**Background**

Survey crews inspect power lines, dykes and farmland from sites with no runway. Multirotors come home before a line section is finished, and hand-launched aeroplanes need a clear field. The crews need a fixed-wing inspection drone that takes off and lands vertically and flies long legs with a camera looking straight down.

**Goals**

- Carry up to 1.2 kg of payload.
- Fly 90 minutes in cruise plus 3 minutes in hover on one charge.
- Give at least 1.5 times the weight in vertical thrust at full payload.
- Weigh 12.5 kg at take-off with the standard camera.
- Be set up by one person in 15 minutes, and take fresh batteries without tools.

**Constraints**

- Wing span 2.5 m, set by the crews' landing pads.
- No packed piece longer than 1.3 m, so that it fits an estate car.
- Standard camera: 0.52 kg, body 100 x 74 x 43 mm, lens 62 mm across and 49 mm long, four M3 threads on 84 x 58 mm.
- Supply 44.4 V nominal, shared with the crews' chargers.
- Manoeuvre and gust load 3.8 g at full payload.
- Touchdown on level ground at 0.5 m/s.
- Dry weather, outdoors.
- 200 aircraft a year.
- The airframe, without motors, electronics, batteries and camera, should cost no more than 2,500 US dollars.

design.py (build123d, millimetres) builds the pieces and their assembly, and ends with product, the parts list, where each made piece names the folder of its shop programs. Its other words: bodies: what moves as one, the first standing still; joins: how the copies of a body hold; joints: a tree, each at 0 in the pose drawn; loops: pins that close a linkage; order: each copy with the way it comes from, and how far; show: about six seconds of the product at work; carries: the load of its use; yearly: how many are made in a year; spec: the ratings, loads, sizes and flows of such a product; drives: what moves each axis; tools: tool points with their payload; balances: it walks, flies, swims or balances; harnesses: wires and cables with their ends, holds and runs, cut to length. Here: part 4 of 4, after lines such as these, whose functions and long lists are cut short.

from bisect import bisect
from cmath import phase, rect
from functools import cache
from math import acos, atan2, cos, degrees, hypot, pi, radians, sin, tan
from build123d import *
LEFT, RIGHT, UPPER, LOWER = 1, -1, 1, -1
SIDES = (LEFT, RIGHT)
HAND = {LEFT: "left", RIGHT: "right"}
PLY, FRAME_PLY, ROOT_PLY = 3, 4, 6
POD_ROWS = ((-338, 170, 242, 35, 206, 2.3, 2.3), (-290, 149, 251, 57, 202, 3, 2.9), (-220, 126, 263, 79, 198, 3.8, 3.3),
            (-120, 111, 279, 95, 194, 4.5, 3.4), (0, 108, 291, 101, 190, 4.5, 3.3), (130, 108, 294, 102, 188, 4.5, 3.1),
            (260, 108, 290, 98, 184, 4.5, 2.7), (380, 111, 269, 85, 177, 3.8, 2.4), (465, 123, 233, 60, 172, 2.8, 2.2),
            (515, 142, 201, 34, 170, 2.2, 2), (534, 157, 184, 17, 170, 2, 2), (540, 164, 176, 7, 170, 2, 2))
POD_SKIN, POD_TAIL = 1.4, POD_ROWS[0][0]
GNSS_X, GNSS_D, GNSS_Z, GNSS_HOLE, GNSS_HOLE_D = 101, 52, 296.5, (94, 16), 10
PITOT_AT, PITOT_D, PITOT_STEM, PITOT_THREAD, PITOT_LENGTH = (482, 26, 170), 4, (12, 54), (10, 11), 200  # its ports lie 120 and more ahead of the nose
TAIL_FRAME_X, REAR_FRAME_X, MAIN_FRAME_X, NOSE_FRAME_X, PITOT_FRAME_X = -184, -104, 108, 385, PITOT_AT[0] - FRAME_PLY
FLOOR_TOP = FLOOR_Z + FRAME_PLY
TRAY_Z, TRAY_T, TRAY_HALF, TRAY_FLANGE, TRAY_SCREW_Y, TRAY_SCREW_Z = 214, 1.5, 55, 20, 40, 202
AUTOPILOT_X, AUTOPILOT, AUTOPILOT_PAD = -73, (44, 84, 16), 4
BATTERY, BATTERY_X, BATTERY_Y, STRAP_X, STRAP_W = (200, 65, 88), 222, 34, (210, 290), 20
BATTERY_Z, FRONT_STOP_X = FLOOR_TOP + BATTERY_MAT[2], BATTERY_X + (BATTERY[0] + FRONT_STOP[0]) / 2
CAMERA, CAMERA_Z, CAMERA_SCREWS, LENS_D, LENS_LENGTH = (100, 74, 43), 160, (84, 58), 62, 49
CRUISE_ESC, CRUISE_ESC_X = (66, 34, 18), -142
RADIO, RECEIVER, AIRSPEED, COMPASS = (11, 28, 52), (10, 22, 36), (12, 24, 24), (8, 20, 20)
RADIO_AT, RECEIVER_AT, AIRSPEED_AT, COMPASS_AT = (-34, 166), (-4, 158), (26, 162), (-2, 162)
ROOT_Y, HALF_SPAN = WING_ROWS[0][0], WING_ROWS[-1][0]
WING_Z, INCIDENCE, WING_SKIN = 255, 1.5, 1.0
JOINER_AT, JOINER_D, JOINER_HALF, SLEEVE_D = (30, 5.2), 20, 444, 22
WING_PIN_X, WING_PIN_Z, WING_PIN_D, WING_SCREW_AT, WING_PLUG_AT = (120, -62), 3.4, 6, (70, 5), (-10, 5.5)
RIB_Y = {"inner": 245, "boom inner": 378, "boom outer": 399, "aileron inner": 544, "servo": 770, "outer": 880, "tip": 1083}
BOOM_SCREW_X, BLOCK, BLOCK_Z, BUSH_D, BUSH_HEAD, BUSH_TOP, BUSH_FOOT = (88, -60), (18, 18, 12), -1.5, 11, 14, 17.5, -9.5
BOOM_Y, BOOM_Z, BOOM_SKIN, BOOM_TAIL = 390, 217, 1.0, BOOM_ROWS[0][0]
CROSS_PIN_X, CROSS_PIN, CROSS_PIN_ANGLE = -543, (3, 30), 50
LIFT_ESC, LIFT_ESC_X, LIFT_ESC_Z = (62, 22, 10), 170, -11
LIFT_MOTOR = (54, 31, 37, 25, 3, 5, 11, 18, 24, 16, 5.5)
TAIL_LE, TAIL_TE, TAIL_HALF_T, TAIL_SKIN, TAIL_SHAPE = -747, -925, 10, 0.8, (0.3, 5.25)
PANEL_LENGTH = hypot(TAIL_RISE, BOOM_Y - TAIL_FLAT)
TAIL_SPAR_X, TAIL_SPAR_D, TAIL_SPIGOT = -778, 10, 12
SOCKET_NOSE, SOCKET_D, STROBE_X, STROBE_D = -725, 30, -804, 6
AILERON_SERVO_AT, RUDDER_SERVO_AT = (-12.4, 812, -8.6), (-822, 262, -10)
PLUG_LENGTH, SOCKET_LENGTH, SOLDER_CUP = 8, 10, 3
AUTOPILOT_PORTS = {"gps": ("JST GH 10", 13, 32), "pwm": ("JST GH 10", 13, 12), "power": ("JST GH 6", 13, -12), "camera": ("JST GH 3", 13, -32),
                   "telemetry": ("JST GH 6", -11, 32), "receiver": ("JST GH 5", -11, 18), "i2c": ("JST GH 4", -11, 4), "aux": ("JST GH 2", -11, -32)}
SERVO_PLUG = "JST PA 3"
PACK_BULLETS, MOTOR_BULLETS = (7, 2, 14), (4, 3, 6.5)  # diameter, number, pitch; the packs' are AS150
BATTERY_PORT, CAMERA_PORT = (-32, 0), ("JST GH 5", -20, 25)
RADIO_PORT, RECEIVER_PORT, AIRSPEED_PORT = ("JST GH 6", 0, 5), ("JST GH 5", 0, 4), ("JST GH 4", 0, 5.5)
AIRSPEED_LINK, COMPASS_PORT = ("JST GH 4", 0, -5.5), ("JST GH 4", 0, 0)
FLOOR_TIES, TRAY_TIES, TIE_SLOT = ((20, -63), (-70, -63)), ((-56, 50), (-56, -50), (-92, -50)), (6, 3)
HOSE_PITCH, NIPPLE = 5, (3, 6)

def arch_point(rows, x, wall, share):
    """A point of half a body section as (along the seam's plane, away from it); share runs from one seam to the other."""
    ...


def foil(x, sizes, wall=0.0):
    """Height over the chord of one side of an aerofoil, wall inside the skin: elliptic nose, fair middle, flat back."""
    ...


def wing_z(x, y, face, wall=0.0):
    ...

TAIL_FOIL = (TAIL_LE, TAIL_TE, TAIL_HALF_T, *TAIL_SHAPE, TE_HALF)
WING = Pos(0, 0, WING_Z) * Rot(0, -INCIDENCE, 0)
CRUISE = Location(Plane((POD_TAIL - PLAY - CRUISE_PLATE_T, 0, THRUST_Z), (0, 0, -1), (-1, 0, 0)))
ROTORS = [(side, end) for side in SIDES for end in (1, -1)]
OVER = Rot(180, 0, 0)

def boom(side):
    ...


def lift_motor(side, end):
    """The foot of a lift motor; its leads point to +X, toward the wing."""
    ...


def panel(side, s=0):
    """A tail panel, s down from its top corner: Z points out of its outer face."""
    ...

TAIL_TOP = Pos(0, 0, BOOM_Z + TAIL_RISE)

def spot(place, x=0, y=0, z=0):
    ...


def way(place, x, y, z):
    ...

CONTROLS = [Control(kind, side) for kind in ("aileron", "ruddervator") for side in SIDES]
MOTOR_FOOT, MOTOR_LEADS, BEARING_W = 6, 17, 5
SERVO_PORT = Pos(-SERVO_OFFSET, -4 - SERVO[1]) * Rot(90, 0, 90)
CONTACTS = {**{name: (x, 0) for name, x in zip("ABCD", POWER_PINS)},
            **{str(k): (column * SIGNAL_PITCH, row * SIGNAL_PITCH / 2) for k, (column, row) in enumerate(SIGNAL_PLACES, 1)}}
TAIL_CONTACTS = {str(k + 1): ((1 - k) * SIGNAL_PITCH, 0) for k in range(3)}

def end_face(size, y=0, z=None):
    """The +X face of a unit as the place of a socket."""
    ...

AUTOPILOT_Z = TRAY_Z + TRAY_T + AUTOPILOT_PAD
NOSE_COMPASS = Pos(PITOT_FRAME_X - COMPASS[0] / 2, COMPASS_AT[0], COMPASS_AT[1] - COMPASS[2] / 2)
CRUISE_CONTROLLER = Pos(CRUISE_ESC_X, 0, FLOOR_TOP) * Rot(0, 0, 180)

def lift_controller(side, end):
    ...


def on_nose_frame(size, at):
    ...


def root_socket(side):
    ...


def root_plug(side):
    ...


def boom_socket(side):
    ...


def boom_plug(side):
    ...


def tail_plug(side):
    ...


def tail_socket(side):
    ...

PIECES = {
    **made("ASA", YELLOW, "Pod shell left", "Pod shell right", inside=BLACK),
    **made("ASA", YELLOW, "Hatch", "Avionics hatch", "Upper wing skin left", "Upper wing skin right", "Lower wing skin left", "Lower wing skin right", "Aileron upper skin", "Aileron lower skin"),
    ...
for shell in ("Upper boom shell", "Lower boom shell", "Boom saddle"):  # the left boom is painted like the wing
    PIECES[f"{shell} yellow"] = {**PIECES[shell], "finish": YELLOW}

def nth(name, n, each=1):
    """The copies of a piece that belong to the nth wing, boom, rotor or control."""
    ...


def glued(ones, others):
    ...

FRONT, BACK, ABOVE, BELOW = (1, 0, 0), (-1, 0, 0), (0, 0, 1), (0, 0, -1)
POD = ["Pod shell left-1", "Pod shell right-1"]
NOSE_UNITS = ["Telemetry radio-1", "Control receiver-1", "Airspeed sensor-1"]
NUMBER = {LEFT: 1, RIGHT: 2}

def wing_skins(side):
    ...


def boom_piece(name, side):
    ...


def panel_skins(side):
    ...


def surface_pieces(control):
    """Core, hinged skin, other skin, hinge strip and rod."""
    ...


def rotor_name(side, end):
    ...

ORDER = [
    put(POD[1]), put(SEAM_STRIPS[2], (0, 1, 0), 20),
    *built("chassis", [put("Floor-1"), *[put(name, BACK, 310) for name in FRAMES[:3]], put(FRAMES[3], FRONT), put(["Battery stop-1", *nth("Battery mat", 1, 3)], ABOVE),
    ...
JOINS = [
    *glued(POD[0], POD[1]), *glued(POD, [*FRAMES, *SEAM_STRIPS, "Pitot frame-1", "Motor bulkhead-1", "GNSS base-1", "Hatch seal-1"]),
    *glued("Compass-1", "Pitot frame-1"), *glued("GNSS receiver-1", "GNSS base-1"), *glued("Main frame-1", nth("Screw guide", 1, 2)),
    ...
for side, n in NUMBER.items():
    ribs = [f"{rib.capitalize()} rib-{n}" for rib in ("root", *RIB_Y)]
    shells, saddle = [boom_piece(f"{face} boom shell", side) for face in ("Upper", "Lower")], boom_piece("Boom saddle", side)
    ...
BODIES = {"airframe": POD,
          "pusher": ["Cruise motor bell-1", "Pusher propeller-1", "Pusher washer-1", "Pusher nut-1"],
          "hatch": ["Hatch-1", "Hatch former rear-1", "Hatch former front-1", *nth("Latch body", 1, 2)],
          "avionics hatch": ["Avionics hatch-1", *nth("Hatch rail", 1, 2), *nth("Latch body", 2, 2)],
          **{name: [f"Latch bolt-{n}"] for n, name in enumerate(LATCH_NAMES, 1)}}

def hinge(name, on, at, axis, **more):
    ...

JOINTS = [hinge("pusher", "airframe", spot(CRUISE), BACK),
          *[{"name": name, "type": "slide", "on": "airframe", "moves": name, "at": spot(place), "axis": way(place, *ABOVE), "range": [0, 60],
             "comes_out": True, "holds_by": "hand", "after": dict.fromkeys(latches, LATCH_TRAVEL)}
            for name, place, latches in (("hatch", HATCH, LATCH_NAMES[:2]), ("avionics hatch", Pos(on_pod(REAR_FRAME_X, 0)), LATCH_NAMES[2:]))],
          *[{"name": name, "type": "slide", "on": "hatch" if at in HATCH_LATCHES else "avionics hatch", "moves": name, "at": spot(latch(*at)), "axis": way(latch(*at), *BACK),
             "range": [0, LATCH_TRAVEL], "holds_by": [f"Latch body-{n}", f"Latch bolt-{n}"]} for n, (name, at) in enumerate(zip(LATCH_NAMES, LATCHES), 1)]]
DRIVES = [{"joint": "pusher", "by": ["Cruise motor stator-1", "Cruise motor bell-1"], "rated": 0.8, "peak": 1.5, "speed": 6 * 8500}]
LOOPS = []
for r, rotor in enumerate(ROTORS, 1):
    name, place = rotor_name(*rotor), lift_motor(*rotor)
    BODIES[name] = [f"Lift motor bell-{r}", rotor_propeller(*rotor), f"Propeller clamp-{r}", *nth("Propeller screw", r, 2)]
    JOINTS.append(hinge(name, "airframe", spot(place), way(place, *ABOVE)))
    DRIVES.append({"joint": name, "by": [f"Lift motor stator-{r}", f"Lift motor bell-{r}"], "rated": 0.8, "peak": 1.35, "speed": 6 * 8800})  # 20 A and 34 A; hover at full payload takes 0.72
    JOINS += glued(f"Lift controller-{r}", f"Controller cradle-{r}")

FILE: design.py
for n, control in enumerate(CONTROLS, 1):
    core, hinged, other, strip_copy, rod = surface_pieces(control)
    name, throw = control.name, [-control.throw, control.throw]
    BODIES[name] = [hinged, core, other, f"Control horn-{n}", *[f"Link {piece}-{2 * n}" for piece in ("ball", "screw", "nut")]]
    BODIES[f"{name} servo"] = [f"Servo arm-{n}", *[f"Link {piece}-{2 * n - 1}" for piece in ("ball", "screw", "nut")]]
    BODIES[f"{name} rod"] = [rod, *nth("Ball link", n, 2), *nth("Rod nut", n, 2)]
    JOINTS += [hinge(f"{name} servo", "airframe", spot(control.output), control.axis, range=[control.swing(end) for end in throw]),
               hinge(f"{name} rod", f"{name} servo", control.eyes[0], control.axis),
               hinge(name, "airframe", control.pivot, control.axis, range=throw, flexes=strip_copy)]
    LOOPS.append({"between": [f"{name} rod", name], "at": list(control.eyes[1]), "axis": control.axis})
    DRIVES.append({"joint": f"{name} servo", "by": [f"Servo case-{n}", f"Servo arm-{n}"], "rated": 0.5, "peak": 1.0, "speed": 400})
    JOINS += [*glued(core, [hinged, other]), *glued(strip_copy, hinged), *glued(f"Control horn-{n}", other)]


# ---------------------------------------------------------------- wiring
END, HOVER_AMPS = {1: "front", -1: "rear"}, 14
LIFT_CONTACTS = {1: ("A", "B", 10, 6), -1: ("D", "C", 9, 5)}  # supply, return, signal and its return
AILERON_CONTACTS, RUDDER_CONTACTS = (7, 1, 3), (8, 2, 4)  # signal, supply, return
LIFT_OUTLETS = {(LEFT, 1): "J2", (LEFT, -1): "J3", (RIGHT, 1): "J6", (RIGHT, -1): "J7"}


def socket(copy, plug, place, **more):
    """A socket whose mouth is the origin of place, looking along its Z."""
    return {"on": copy, "by": plug, "at": spot(place), "out": way(place, *ABOVE), "row": way(place, 0, 1, 0), **more}


def port(copy, place, size, plug, x, y, **more):
    return socket(copy, plug, place * Pos(x, y, size[2]), **more)


def autopilot(name):
    return port("Autopilot-1", Pos(AUTOPILOT_X, 0, AUTOPILOT_Z), AUTOPILOT, *AUTOPILOT_PORTS[name], keyed="labelled, and too short to reach the other port")


def power_board(ref):
    return {"board": "Power board-1", "ref": ref}


def regulator(ref):
    return {"board": "Regulator board-1", "ref": ref}


def cups(copy, place, contacts=CONTACTS, out=None, **more):
    """Solder cups at the back of a connector."""
    plug = "plug" in copy
    z = -(PLUG_LENGTH if plug else SOCKET_LENGTH) - SOLDER_CUP
    pins = {pin: spot(place, x, -y if plug else y, z) for pin, (x, y) in contacts.items()}
    middle = [round(sum(values) / len(pins), 2) for values in zip(*pins.values())]
    return {"on": copy, "by": "solder", "at": middle, "out": out or way(place, *BELOW), "row": way(place, *BACK), "pins": pins, **more}


def stuck(by, copy, at, along=FRONT):
    return {"by": by, "on": copy, "at": list(at), "along": list(along)}


def tied(copy, slot, z):
    """A cable tie round the bridge between a slot and the edge."""
    return {"tie": copy, "at": [slot[0], slot[1] * 1.06, z], "along": list(FRONT)}


def along_wall(x, share, d):
    """Tape over a bundle of diameter d inside the left pod shell."""
    (z, y), (next_z, next_y) = (arch_point(POD_ROWS, at, POD_SKIN + 0.2 + 0.7 * d, share) for at in (x, x + 1))
    return stuck("tape", POD[0], (x, round(y, 1), round(z, 1)), (1, round(next_y - y, 2), round(next_z - z, 2)))


def harness(name, after, ends, runs, holds=None, **conductors):
    return {"name": name, "after": after, "ends": ends, "holds": holds or {}, "runs": runs, **conductors}


def wires(one, other, *cores):
    """Cores as (net, pin at one end, pin at the other, wire, amperes)."""
    return [[net, f"{one}.{a}", f"{other}.{b}", wire, amps] for net, a, b, wire, amps in cores]


def feed(net, plus, minus, wire, amps):
    return (net, *plus, f"{wire} red", amps), ("GND", *minus, f"{wire} black", amps)


def lift_feed(side, end, *pins):
    """A lift controller's own fused pair, from its power contacts to the pins at the other end."""
    contacts = LIFT_CONTACTS[end][:2]
    return feed(f"VBAT_{END[end].upper()}_{HAND[side][0].upper()}", *zip(contacts, pins or contacts), "AWG12 PTFE", HOVER_AMPS)


def phases(name, wire, amps):
    return [(f"{name} {phase}", k, k, f"{wire} {colour}", amps) for k, (phase, colour) in enumerate(zip("UVW", ("black", "yellow", "blue")), 1)]


def covered(cover, *via):
    return {"via": list(via), "cover": cover}


def signals(side):
    """What contacts 1 to 10 of a wing's connectors carry: net, wire, amperes."""
    hand, outputs = HAND[side][0].upper(), (("AILERON", "orange"), ("TAIL", "yellow"), ("REAR", "blue"), ("FRONT", "white"))
    return dict(enumerate([*((f"+7V4_{servo}_{hand}", "AWG22 silicone red", 0.8) for servo in ("AILERON", "TAIL")),
                           *[("GND", "AWG22 silicone brown", 0.8)] * 2, *[("GND", "AWG26 silicone brown", 0.01)] * 2,
                           *((f"{name}_{hand}", f"AWG26 silicone {colour}", 0.01) for name, colour in outputs)], 1))


def signal(side, contacts, pins=None):
    """Cores from these contacts to the pins at the other end."""
    return [(signals(side)[contact][0], contact, pin, *signals(side)[contact][1:]) for contact, pin in zip(contacts, pins or contacts)]


def root_harness(side):
    """Soldered to its socket on the bench; its plugs go in through the wing root."""
    n = NUMBER[side]
    return harness(f"Wing feed {HAND[side]}", "Tray screw-1",
                   {**{name: {**power_board(LIFT_OUTLETS[side, end]), "keyed": "the outlets are alike"} for end, name in END.items()}, "control": regulator(f"J{1 + n}"),
                    "root": cups(f"Module socket-{n}", root_socket(side), after=f"Module socket-{n}")},
                   [["front", 65, [58, side * 78, 234], "fork"], ["rear", 41, [38, side * 74, 229], "fork"], ["fork", 65, [-6, side * 70, 250], "root"], ["control", 75, [-14, side * 53, 254], "root"]],
                   {"fork": {"at": [18, side * 70, 235], "along": [1, 0, 0]}},
                   wires=[*(wire for end, name in END.items() for wire in wires("root", name, *lift_feed(side, end, 2, 1))), *wires("root", "control", *signal(side, signals(side)))])


def wing_harness(side):
    n, servo, (x, z) = NUMBER[side], CONTROLS[NUMBER[side] - 1], WING_PLUG_AT
    in_rib = lambda rib, drop: stuck("glue", f"{rib.capitalize()} rib-{n}", spot(WING, x, side * (RIB_Y[rib] + PLY / 2), z - drop), (0, 1, 0))
    on_skin = lambda y: stuck("tape", wing_skins(side)[1], spot(WING, x, side * y, wing_z(x, y, LOWER, WING_SKIN + 2.6)), (0, 1, 0))
    return harness(f"Wing {HAND[side]}", f"Servo screw-{2 * n}",
                   {"root": cups(f"Module plug-{n}", root_plug(side)), "boom": cups(f"Module socket-{n + 2}", boom_socket(side), out=[0, -side, 0]),
                    "servo": socket(f"Servo case-{n}", SERVO_PLUG, servo.case * SERVO_PORT)},
                   [["root", 126, "inner", 81, "fork", 66, "boom"], covered("bonded", "fork", 142, spot(WING, x, side * BOOM_Y, z + 4), "middle", 88, "aileron", 118, "outer", 150, spot(WING, x, side * RIB_Y["servo"], z - 3), "servo")],
                   {"inner": in_rib("inner", 2.3), "fork": {"at": spot(WING, x, side * (BOOM_Y - 65), z), "along": [0, 1, 0]},
                    "middle": on_skin(460), "aileron": in_rib("aileron inner", 5), "outer": on_skin(660)},
                   wires=[*(wire for end in END for wire in wires("root", "boom", *lift_feed(side, end), *signal(side, LIFT_CONTACTS[end][2:]))),
                          *wires("root", "boom", *signal(side, RUDDER_CONTACTS)), *wires("root", "servo", *signal(side, AILERON_CONTACTS, (1, 2, 3)))])


def saddle_cups(side, contacts, out=None):
    plug = f"Module plug-{NUMBER[side] + 2}"
    return cups(plug, boom_plug(side), {str(pin): CONTACTS[str(pin)] for pin in contacts}, out, after=plug)


def round_spar(side, x, angle, reach=13.2):
    """Between spar and shell, so many degrees outboard from the top."""
    return spot(boom(side), x, side * reach * sin(radians(angle)), reach * cos(radians(angle)))


def controller_harness(r, side, end):
    ring, inner, outer = (BOOM_SCREW_X[0], 85, 70) if end > 0 else (BOOM_SCREW_X[1], 35, 100)
    return harness(f"Feed of {rotor_name(side, end)}", f"@lower shell {NUMBER[side]}",
                   {"wing": saddle_cups(side, LIFT_CONTACTS[end], [end, side * 0.6, -0.4]),
                    "controller": socket(f"Lift controller-{r}", "solder", lift_controller(side, end) * Rot(0, 0, 180) * end_face(LIFT_ESC), pitch=5)},
                   [["wing", inner, "ring", outer, round_spar(side, end * 112, 115), "controller"]],
                   {"ring": stuck("glue", boom_piece("Boom saddle", side), round_spar(side, ring - end * 8, 52, 15.6))},
                   wires=wires("wing", "controller", *lift_feed(side, end, 1, 4), *signal(side, LIFT_CONTACTS[end][2:], (2, 3))))


def spar_harness(side):
    """Runs inside spar and tail tube, with the slack to solder the coupling's plug before it is bonded in."""
    n = NUMBER[side]
    return harness(f"Spar {HAND[side]}", f"Cross pin-{n}",
                   {"wing": saddle_cups(side, RUDDER_CONTACTS), "tail": cups(f"Coupling plug-{n}", tail_plug(side), TAIL_CONTACTS)},
                   [covered("twisted", "wing", 745, spot(boom(side), WING_PLUG_AT[0] - 12, 0, -4), spot(boom(side), CROSS_PIN_X, -3, -4), "tail")],
                   wires=wires("wing", "tail", *signal(side, RUDDER_CONTACTS, (1, 2, 3))))


def lift_leads(r, side, end):
    """They lie between spar and shell in a braid, and draw out through the well with their bullet plugs."""
    return harness(f"Leads of {rotor_name(side, end)}", f"Mount screw-{4 * r}",
                   {"motor": socket(f"Lift motor base-{r}", "lead", lift_motor(side, end) * Pos(LIFT_MOTOR[0] / 2 - 5, 0, 2) * Rot(0, 90, 0), pitch=3),
                    "controller": socket(f"Lift controller-{r}", "bullet", lift_controller(side, end) * end_face(LIFT_ESC), pitch=MOTOR_BULLETS[2], amps=50, mm2=4, keyed="by colour")},
                   [covered("braid", "motor", 175, round_spar(side, end * 340, 10), round_spar(side, end * 290, 90), round_spar(side, end * 245, 165), "controller")],
                   wires=wires("controller", "motor", *phases(f"M{r}", "AWG12 PTFE", 19)))


def tail_harness(side):
    """Soldered to its socket before that is bonded into the coupling."""
    n, servo = NUMBER[side], CONTROLS[NUMBER[side] + 1]
    lane = TAIL_SPAR_X - 11.5
    up = lambda x, s, z=0: spot(panel(side, s), x, 0, z)
    on_skin = lambda x, s: stuck("tape", panel_skins(side)[1], up(x, s, 2.9 - foil(x, TAIL_FOIL, TAIL_SKIN)), way(panel(side), 0, 1, 0))
    ends = {"boom": cups(f"Coupling socket-{n}", tail_socket(side), TAIL_CONTACTS, after=f"Coupling socket-{n}"),
            "servo": socket(f"Servo case-{n + 2}", SERVO_PLUG, servo.case * SERVO_PORT)}
    runs = [["boom", 138, up(TAIL_SPAR_X, PANEL_LENGTH), up(lane - 6, PANEL_LENGTH - 22), "foot", 131, "bay", 85, up((lane + RUDDER_SERVO_AT[0]) / 2, RUDDER_SERVO_AT[1] - 58), "servo"]]
    holds = {"foot": on_skin(lane, PANEL_LENGTH - 65), "bay": on_skin(lane, RUDDER_SERVO_AT[1] - 30)}
    pulse, *supply = [(net, pin, pin, wire, amps) for net, _, pin, wire, amps in signal(side, RUDDER_CONTACTS, (1, 2, 3))]
    if side == RIGHT:
        return harness("Tail right", "Strobe-1", ends, runs, holds, wires=wires("boom", "servo", pulse, *supply))
    ends.update(strobe=socket("Strobe-1", "solder", TAIL_TOP * Pos(STROBE_X, 0, TAIL_HALF_T - 4) * OVER, pitch=1.5),
                splices={"by": "splice", "at": up(lane - 4, 185, -4), "along": way(panel(side), 0, 1, 0)})
    holds.update(middle=on_skin(STROBE_X, 135), top=on_skin(STROBE_X, 42))
    runs += [["bay", 50, "splices"], covered("twisted", "splices", 55, "middle", 96, "top", 148, up(STROBE_X, 0), spot(TAIL_TOP, STROBE_X, 20, -5), "strobe")]
    return harness("Tail left", "Strobe-1", ends, runs, holds,
                   wires=[*wires("boom", "servo", pulse), *wires("boom", "splices", *supply), *wires("splices", "servo", *supply),
                          *wires("splices", "strobe", *feed(supply[0][0], (2, 1), (3, 2), "AWG24 silicone", 0.15))])


def pitot_hose(name, side):
    sensor = on_nose_frame(AIRSPEED, AIRSPEED_AT) * end_face(AIRSPEED, side * HOSE_PITCH / 2) * Pos(0, 0, NIPPLE[1])
    probe = Pos(*PITOT_AT) * Rot(0, -90, 0) * Pos(0, side * HOSE_PITCH / 2, PITOT_THREAD[1] + NIPPLE[1])
    return harness(name, "@left shell", {"sensor": socket("Airspeed sensor-1", "fitting", sensor), "probe": socket("Pitot probe-1", "fitting", probe)},
                   [["sensor", 62, "probe"]], cables=[{"kind": "silicone hose 4x2.5", "d": 4, "from": "sensor", "to": "probe"}])


def jumper(name, one, other, length, wire, *nets):
    """Pin to pin between neighbours on the tray; nets as (name, colour, amperes), None for a free pin."""
    return harness(name, "Autopilot-1", {"a": one, "b": other}, [["a", length, "b"]],
                   wires=wires("a", "b", *[(net[0], pin, pin, f"{wire} {net[1]}", net[2]) for pin, net in enumerate(nets, 1) if net]))


MEASURED = (("CURRENT", "white", 0.01), ("VOLTAGE", "yellow", 0.01))
NOSE_LINKS = (("telemetry", RADIO, RADIO_AT, RADIO_PORT), ("receiver", RECEIVER, RECEIVER_AT, RECEIVER_PORT), ("i2c", AIRSPEED, AIRSPEED_AT, AIRSPEED_PORT))

# Supply rails
#   VBAT  44.4 V  two 6S packs in series, by 150 A AS150 plugs and AWG8 over the power board's shunts: 57 A in hover, 10 A in the cruise, 135 A at full lift
#                 each lift controller has its own 30 A fuse, XT60, 40 A contacts and AWG12 pair: 14 A in hover, 34 A for seconds; the pusher's has 40 A: 36 A at most
#   VAUX  44.4 V  from VBAT through a slow 3 A fuse to the regulator board, where each converter has a fast fuse of its own: 1 A (2.4 A peak)
#   +7V4  left and right, 5 A each: two servos of 2.5 A peak, each behind its own 3 A fuse and contacts; the strobe hangs on the left tail's
#   +5V2  autopilot, and through it GNSS, radios, compass and airspeed sensor, 1 A;  +12V  camera, 0.7 A behind a 1.5 A fuse
# The controllers' inputs are opto-isolated, so no motor current returns by a signal ground.
# Loads, their drivers or inputs, and the harnesses that reach them
#   lift motors      50 A controllers in the booms, sensorless   Wing feed, Wing, Feed of rotor, Leads of rotor
#   pusher motor     60 A controller on the floor, sensorless    Pusher feed, Pusher signal, Leads of pusher
#   aileron servos   autopilot's PWM port                        Outputs, Wing feed, Wing
#   tail servos      autopilot's PWM port                        Outputs, Wing feed, Wing, Spar, Tail (with the strobe on the left)
#   arming button    autopilot's GPS port; stops all motors      GNSS
#   radios, airspeed autopilot's serial and I2C ports            Nose, with the two pressure hoses
#   first compass    I2C, 280 from the nearest power lead        Nose, Compass
#   camera           +12V and the autopilot's trigger            Camera
# Pulling a pack's plug cuts everything.
HARNESSES = [
    harness("Packs", "Battery strap-1",
            {"board": {**power_board("J1"), "after": "Autopilot-1"},
             **{HAND[s]: port(f"Battery-{n}", Pos(BATTERY_X, s * BATTERY_Y, BATTERY_Z), BATTERY, "bullet", *BATTERY_PORT, pitch=PACK_BULLETS[2], amps=150, mm2=10,
                              keyed="AS150: plus is male and minus female; the packs are alike") for s, n in NUMBER.items()}},
            [["board", 72, [108, 0, 250], "fork"], *[["fork", 82, [172, s * 20, 266], HAND[s]] for s in SIDES]], {"fork": {"at": [140, 0, 258], "along": [1, 0, 0.2]}},
            wires=[[net, one, other, f"AWG8 silicone {colour}", 4 * HOVER_AMPS + 1]
                   for net, one, other, colour in (("PACK+", "board.2", "right.2", "red"), ("MID", "right.1", "left.2", "blue"), ("GND", "board.1", "left.1", "black"))]),
    jumper("Board link", power_board("J5"), regulator("J1"), 30, "AWG22 silicone", ("VAUX", "red", 1), ("GND", "black", 1), *MEASURED),
    jumper("Autopilot supply", regulator("J5"), autopilot("power"), 50, "AWG26 silicone", *[("+5V2", "red", 0.5)] * 2, *MEASURED, *[("GND", "black", 0.5)] * 2),
    jumper("Outputs", regulator("J4"), autopilot("pwm"), 50, "AWG28 silicone", None,
           *[(signals(side)[contact][0], "white", 0.01) for side in (RIGHT, LEFT) for contact in (10, 9, 8, 7)[::side]], ("GND", "black", 0.05)),
    harness("Pusher feed", "Tray screw-1",
            {"board": {**power_board("J4"), "keyed": "by colour"},
             "controller": socket("Cruise controller-1", "solder", CRUISE_CONTROLLER * Rot(0, 0, 180) * end_face(CRUISE_ESC), pitch=12, after="Cruise controller-1")},
            [covered("twisted", "board", 145, [80, -80, 212], [66, -76, 160], "fore", 92, "aft", 90, [-89, -33, 139], "controller")],
            {name: {**tied("Floor-1", slot, FLOOR_TOP + 4), "after": "Cruise controller-1"} for name, slot in zip(("fore", "aft"), FLOOR_TIES)},
            wires=wires("board", "controller", *feed("VBAT_PUSHER", (2, 1), (1, 2), "AWG12 silicone", 22))),
    harness("Pusher signal", "Tray screw-1",
            {"autopilot": autopilot("aux"), "controller": socket("Cruise controller-1", "lead", CRUISE_CONTROLLER * Pos(8 - CRUISE_ESC[0] / 2, CRUISE_ESC[1] / 2, 9) * Rot(-90, 0, 0), pitch=1.3)},
            [covered("twisted", "autopilot", 70, [-76, -42, 248], [-72, -53, 228], "tray", 120, [-116, -52, 205], [-117, -40, 150], "controller")], {"tray": tied("Avionics tray-1", TRAY_TIES[2], TRAY_Z + 3)},
            wires=wires("autopilot", "controller", ("PUSHER", 1, 1, "AWG26 silicone white", 0.01), ("GND", 2, 2, "AWG26 silicone black", 0.01))),
    harness("Leads of pusher", "Bulkhead screw-1",
            {"motor": socket("Cruise motor base-1", "lead", CRUISE * Pos(MOTOR_LEADS, 0) * OVER, pitch=3.8), "controller": socket("Cruise controller-1", "MR60", CRUISE_CONTROLLER * end_face(CRUISE_ESC), fitted_in_place=True)},
            [["motor", 100, "belly", 78, "controller"]], {"belly": along_wall(-260, 0.1, 7.6)}, wires=wires("controller", "motor", *phases("M5", "AWG12 PTFE", 24))),
    harness("Camera", "Bay screw-1", {"camera": socket("Camera-1", CAMERA_PORT[0], Pos(0, 0, CAMERA_Z) * end_face(CAMERA, *CAMERA_PORT[1:])), "supply": regulator("J6"), "autopilot": autopilot("camera")},
            [covered("braid", "camera", 80, [72, -36, 190], "under", 100, [-25, -61, 213], "tray"), ["tray", 80, [-68, -52, 232], [-50, -42, 250], "supply"], ["tray", 65, [-68, -50, 236], [-63, -39, 250], "autopilot"]],
            {"under": stuck("tape", "Avionics tray-1", (36, -49, TRAY_Z - 2)), "tray": tied("Avionics tray-1", TRAY_TIES[1], TRAY_Z + 4)},
            wires=[*wires("supply", "camera", ("+12V_CAMERA", 1, 1, "AWG26 silicone red", 0.7), ("GND", 2, 2, "AWG26 silicone black", 0.7)),
                   *wires("autopilot", "camera", *[(net, k, k + 2, f"AWG28 silicone {colour}", 0.01) for k, (net, colour) in enumerate((("TRIGGER", "white"), ("EXPOSED", "green"), ("GND", "black")), 1)])]),
    harness("GNSS", "Tray screw-1", {"receiver": socket("GNSS receiver-1", "lead", Pos(*GNSS_HOLE, GNSS_Z) * OVER), "autopilot": {**autopilot("gps"), "fitted_in_place": True}},
            [["receiver", 80, [78, 16, 277], "tube", 115, [-48, 29, 266], "autopilot"]],
            {"tube": stuck("tape", "Centre tube-1", spot(WING, JOINER_AT[0], GNSS_HOLE[1], JOINER_AT[1] + SLEEVE_D / 2 + 1.8))},
            cables=[{"kind": "10x0.08 cable", "d": 3.2, "from": "receiver", "to": "autopilot", "amps": 0.2}]),
    harness("Nose", "Tray screw-1",
            {**{name: port(copy, on_nose_frame(size, at), size, *plug) for copy, (name, size, at, plug) in zip(NOSE_UNITS, NOSE_LINKS)}, **{f"{name} port": autopilot(name) for name, *_ in NOSE_LINKS}},
            [*[[link[0], length, "fork"] for link, length in zip(NOSE_LINKS, (85, 60, 35))],
             covered("braid", "fork", 115, [NOSE_FRAME_X, 61, 198], "fore", 138, "middle", 145, [MAIN_FRAME_X, 76, 219], "aft", 125, "tray"),
             *[["tray", length, [-80, 50, 238], [-84, AUTOPILOT_PORTS[link[0]][2] + 10, 254], f"{link[0]} port"] for link, length in zip(NOSE_LINKS, (75, 85, 100))]],
            {"fork": {"at": [404, 42, 204], "along": [0, 1, 0]}, "fore": along_wall(310, 0.54, 5), "middle": along_wall(175, 0.56, 5), "aft": along_wall(50, 0.56, 5),
             "tray": tied("Avionics tray-1", TRAY_TIES[0], TRAY_Z + 5)},
            wires=[wire for name, nets in (("telemetry", ("TX", "RX", "CTS", "RTS")), ("receiver", ("SBUS", "RSSI", "BIND")), ("i2c", ("SCL", "SDA")))
                   for wire in wires(f"{name} port", name, ("+5V", 1, 1, "AWG28 silicone red", 0.25), *[(net, k, k, "AWG28 silicone white", 0.01) for k, net in enumerate(nets, 2)],
                                     ("GND", len(nets) + 2, len(nets) + 2, "AWG28 silicone black", 0.25))]),
    harness("Compass", "@left shell", {"sensor": port("Airspeed sensor-1", on_nose_frame(AIRSPEED, AIRSPEED_AT), AIRSPEED, *AIRSPEED_LINK, keyed="both ports are on one bus"),
                                       "compass": port("Compass-1", NOSE_COMPASS, COMPASS, *COMPASS_PORT)},
            [covered("twisted", "sensor", 105, [435, 9, 196], "compass")],
            wires=wires("sensor", "compass", *[(net, k, k, f"AWG28 silicone {colour}", 0.01)
                                               for k, (net, colour) in enumerate((("+5V", "red"), ("SCL", "white"), ("SDA", "green"), ("GND", "black")), 1)])),
    pitot_hose("Total pressure", LEFT), pitot_hose("Static pressure", RIGHT),
    *[loom(side) for loom in (root_harness, wing_harness, spar_harness, tail_harness) for side in SIDES],
    *[loom(r, *rotor) for loom in (controller_harness, lift_leads) for r, rotor in enumerate(ROTORS, 1)],
]


def flying(lift, push, roll, pitch, yaw):
    """Turns of the rotors and of the pusher, and degrees at the servos."""
    return {**{rotor_name(side, end): -360 * side * end * lift for side, end in ROTORS}, "pusher": 360 * push,
            **{f"aileron {HAND[side]} servo": side * roll for side in SIDES}, **{f"ruddervator {HAND[side]} servo": pitch + side * yaw for side in SIDES}}


product = {
    "name": "Twin-boom VTOL inspection drone",
    "yearly": 200,
    "pieces": PIECES,
    "bodies": BODIES,
    "joins": JOINS,
    "joints": JOINTS,
    "loops": LOOPS,
    "drives": DRIVES,
    "order": ORDER,
    "harnesses": HARNESSES,
    "tools": [{"on": "Payload bay-1", "at": [0, 0, CAMERA_Z], "payload_kg": 1.2}],
    "balances": True,
    "show": [{"move": flying(*state), "seconds": seconds, "steady": True} for *state, seconds in (
        (4, 0, 0, 0, 0, 1.5), (7, 3, 0, 32, 0, 1.2), (8, 6, 28, -37, 0, 1), (8, 9, -28, 0, 32, 1), (8, 11, 0, 0, -32, 0.7), (8, 13, 0, 0, 0, 0.6))],
    "carries": [{"on": ["Payload bay-1"], "newtons": 12}],
    "spec": {"size": [None, 2 * HALF_SPAN, None], "grams": 12500, "volts": 44.4,
             "loads": [*[{"on": f"Lift motor plate-{r}", "newtons": 60, "way": way(lift_motor(*rotor), *ABOVE), "at": spot(lift_motor(*rotor))} for r, rotor in enumerate(ROTORS, 1)],
                       {"on": "Cruise motor plate-1", "newtons": 43, "way": list(FRONT), "at": spot(CRUISE)}]},  # full thrust
}
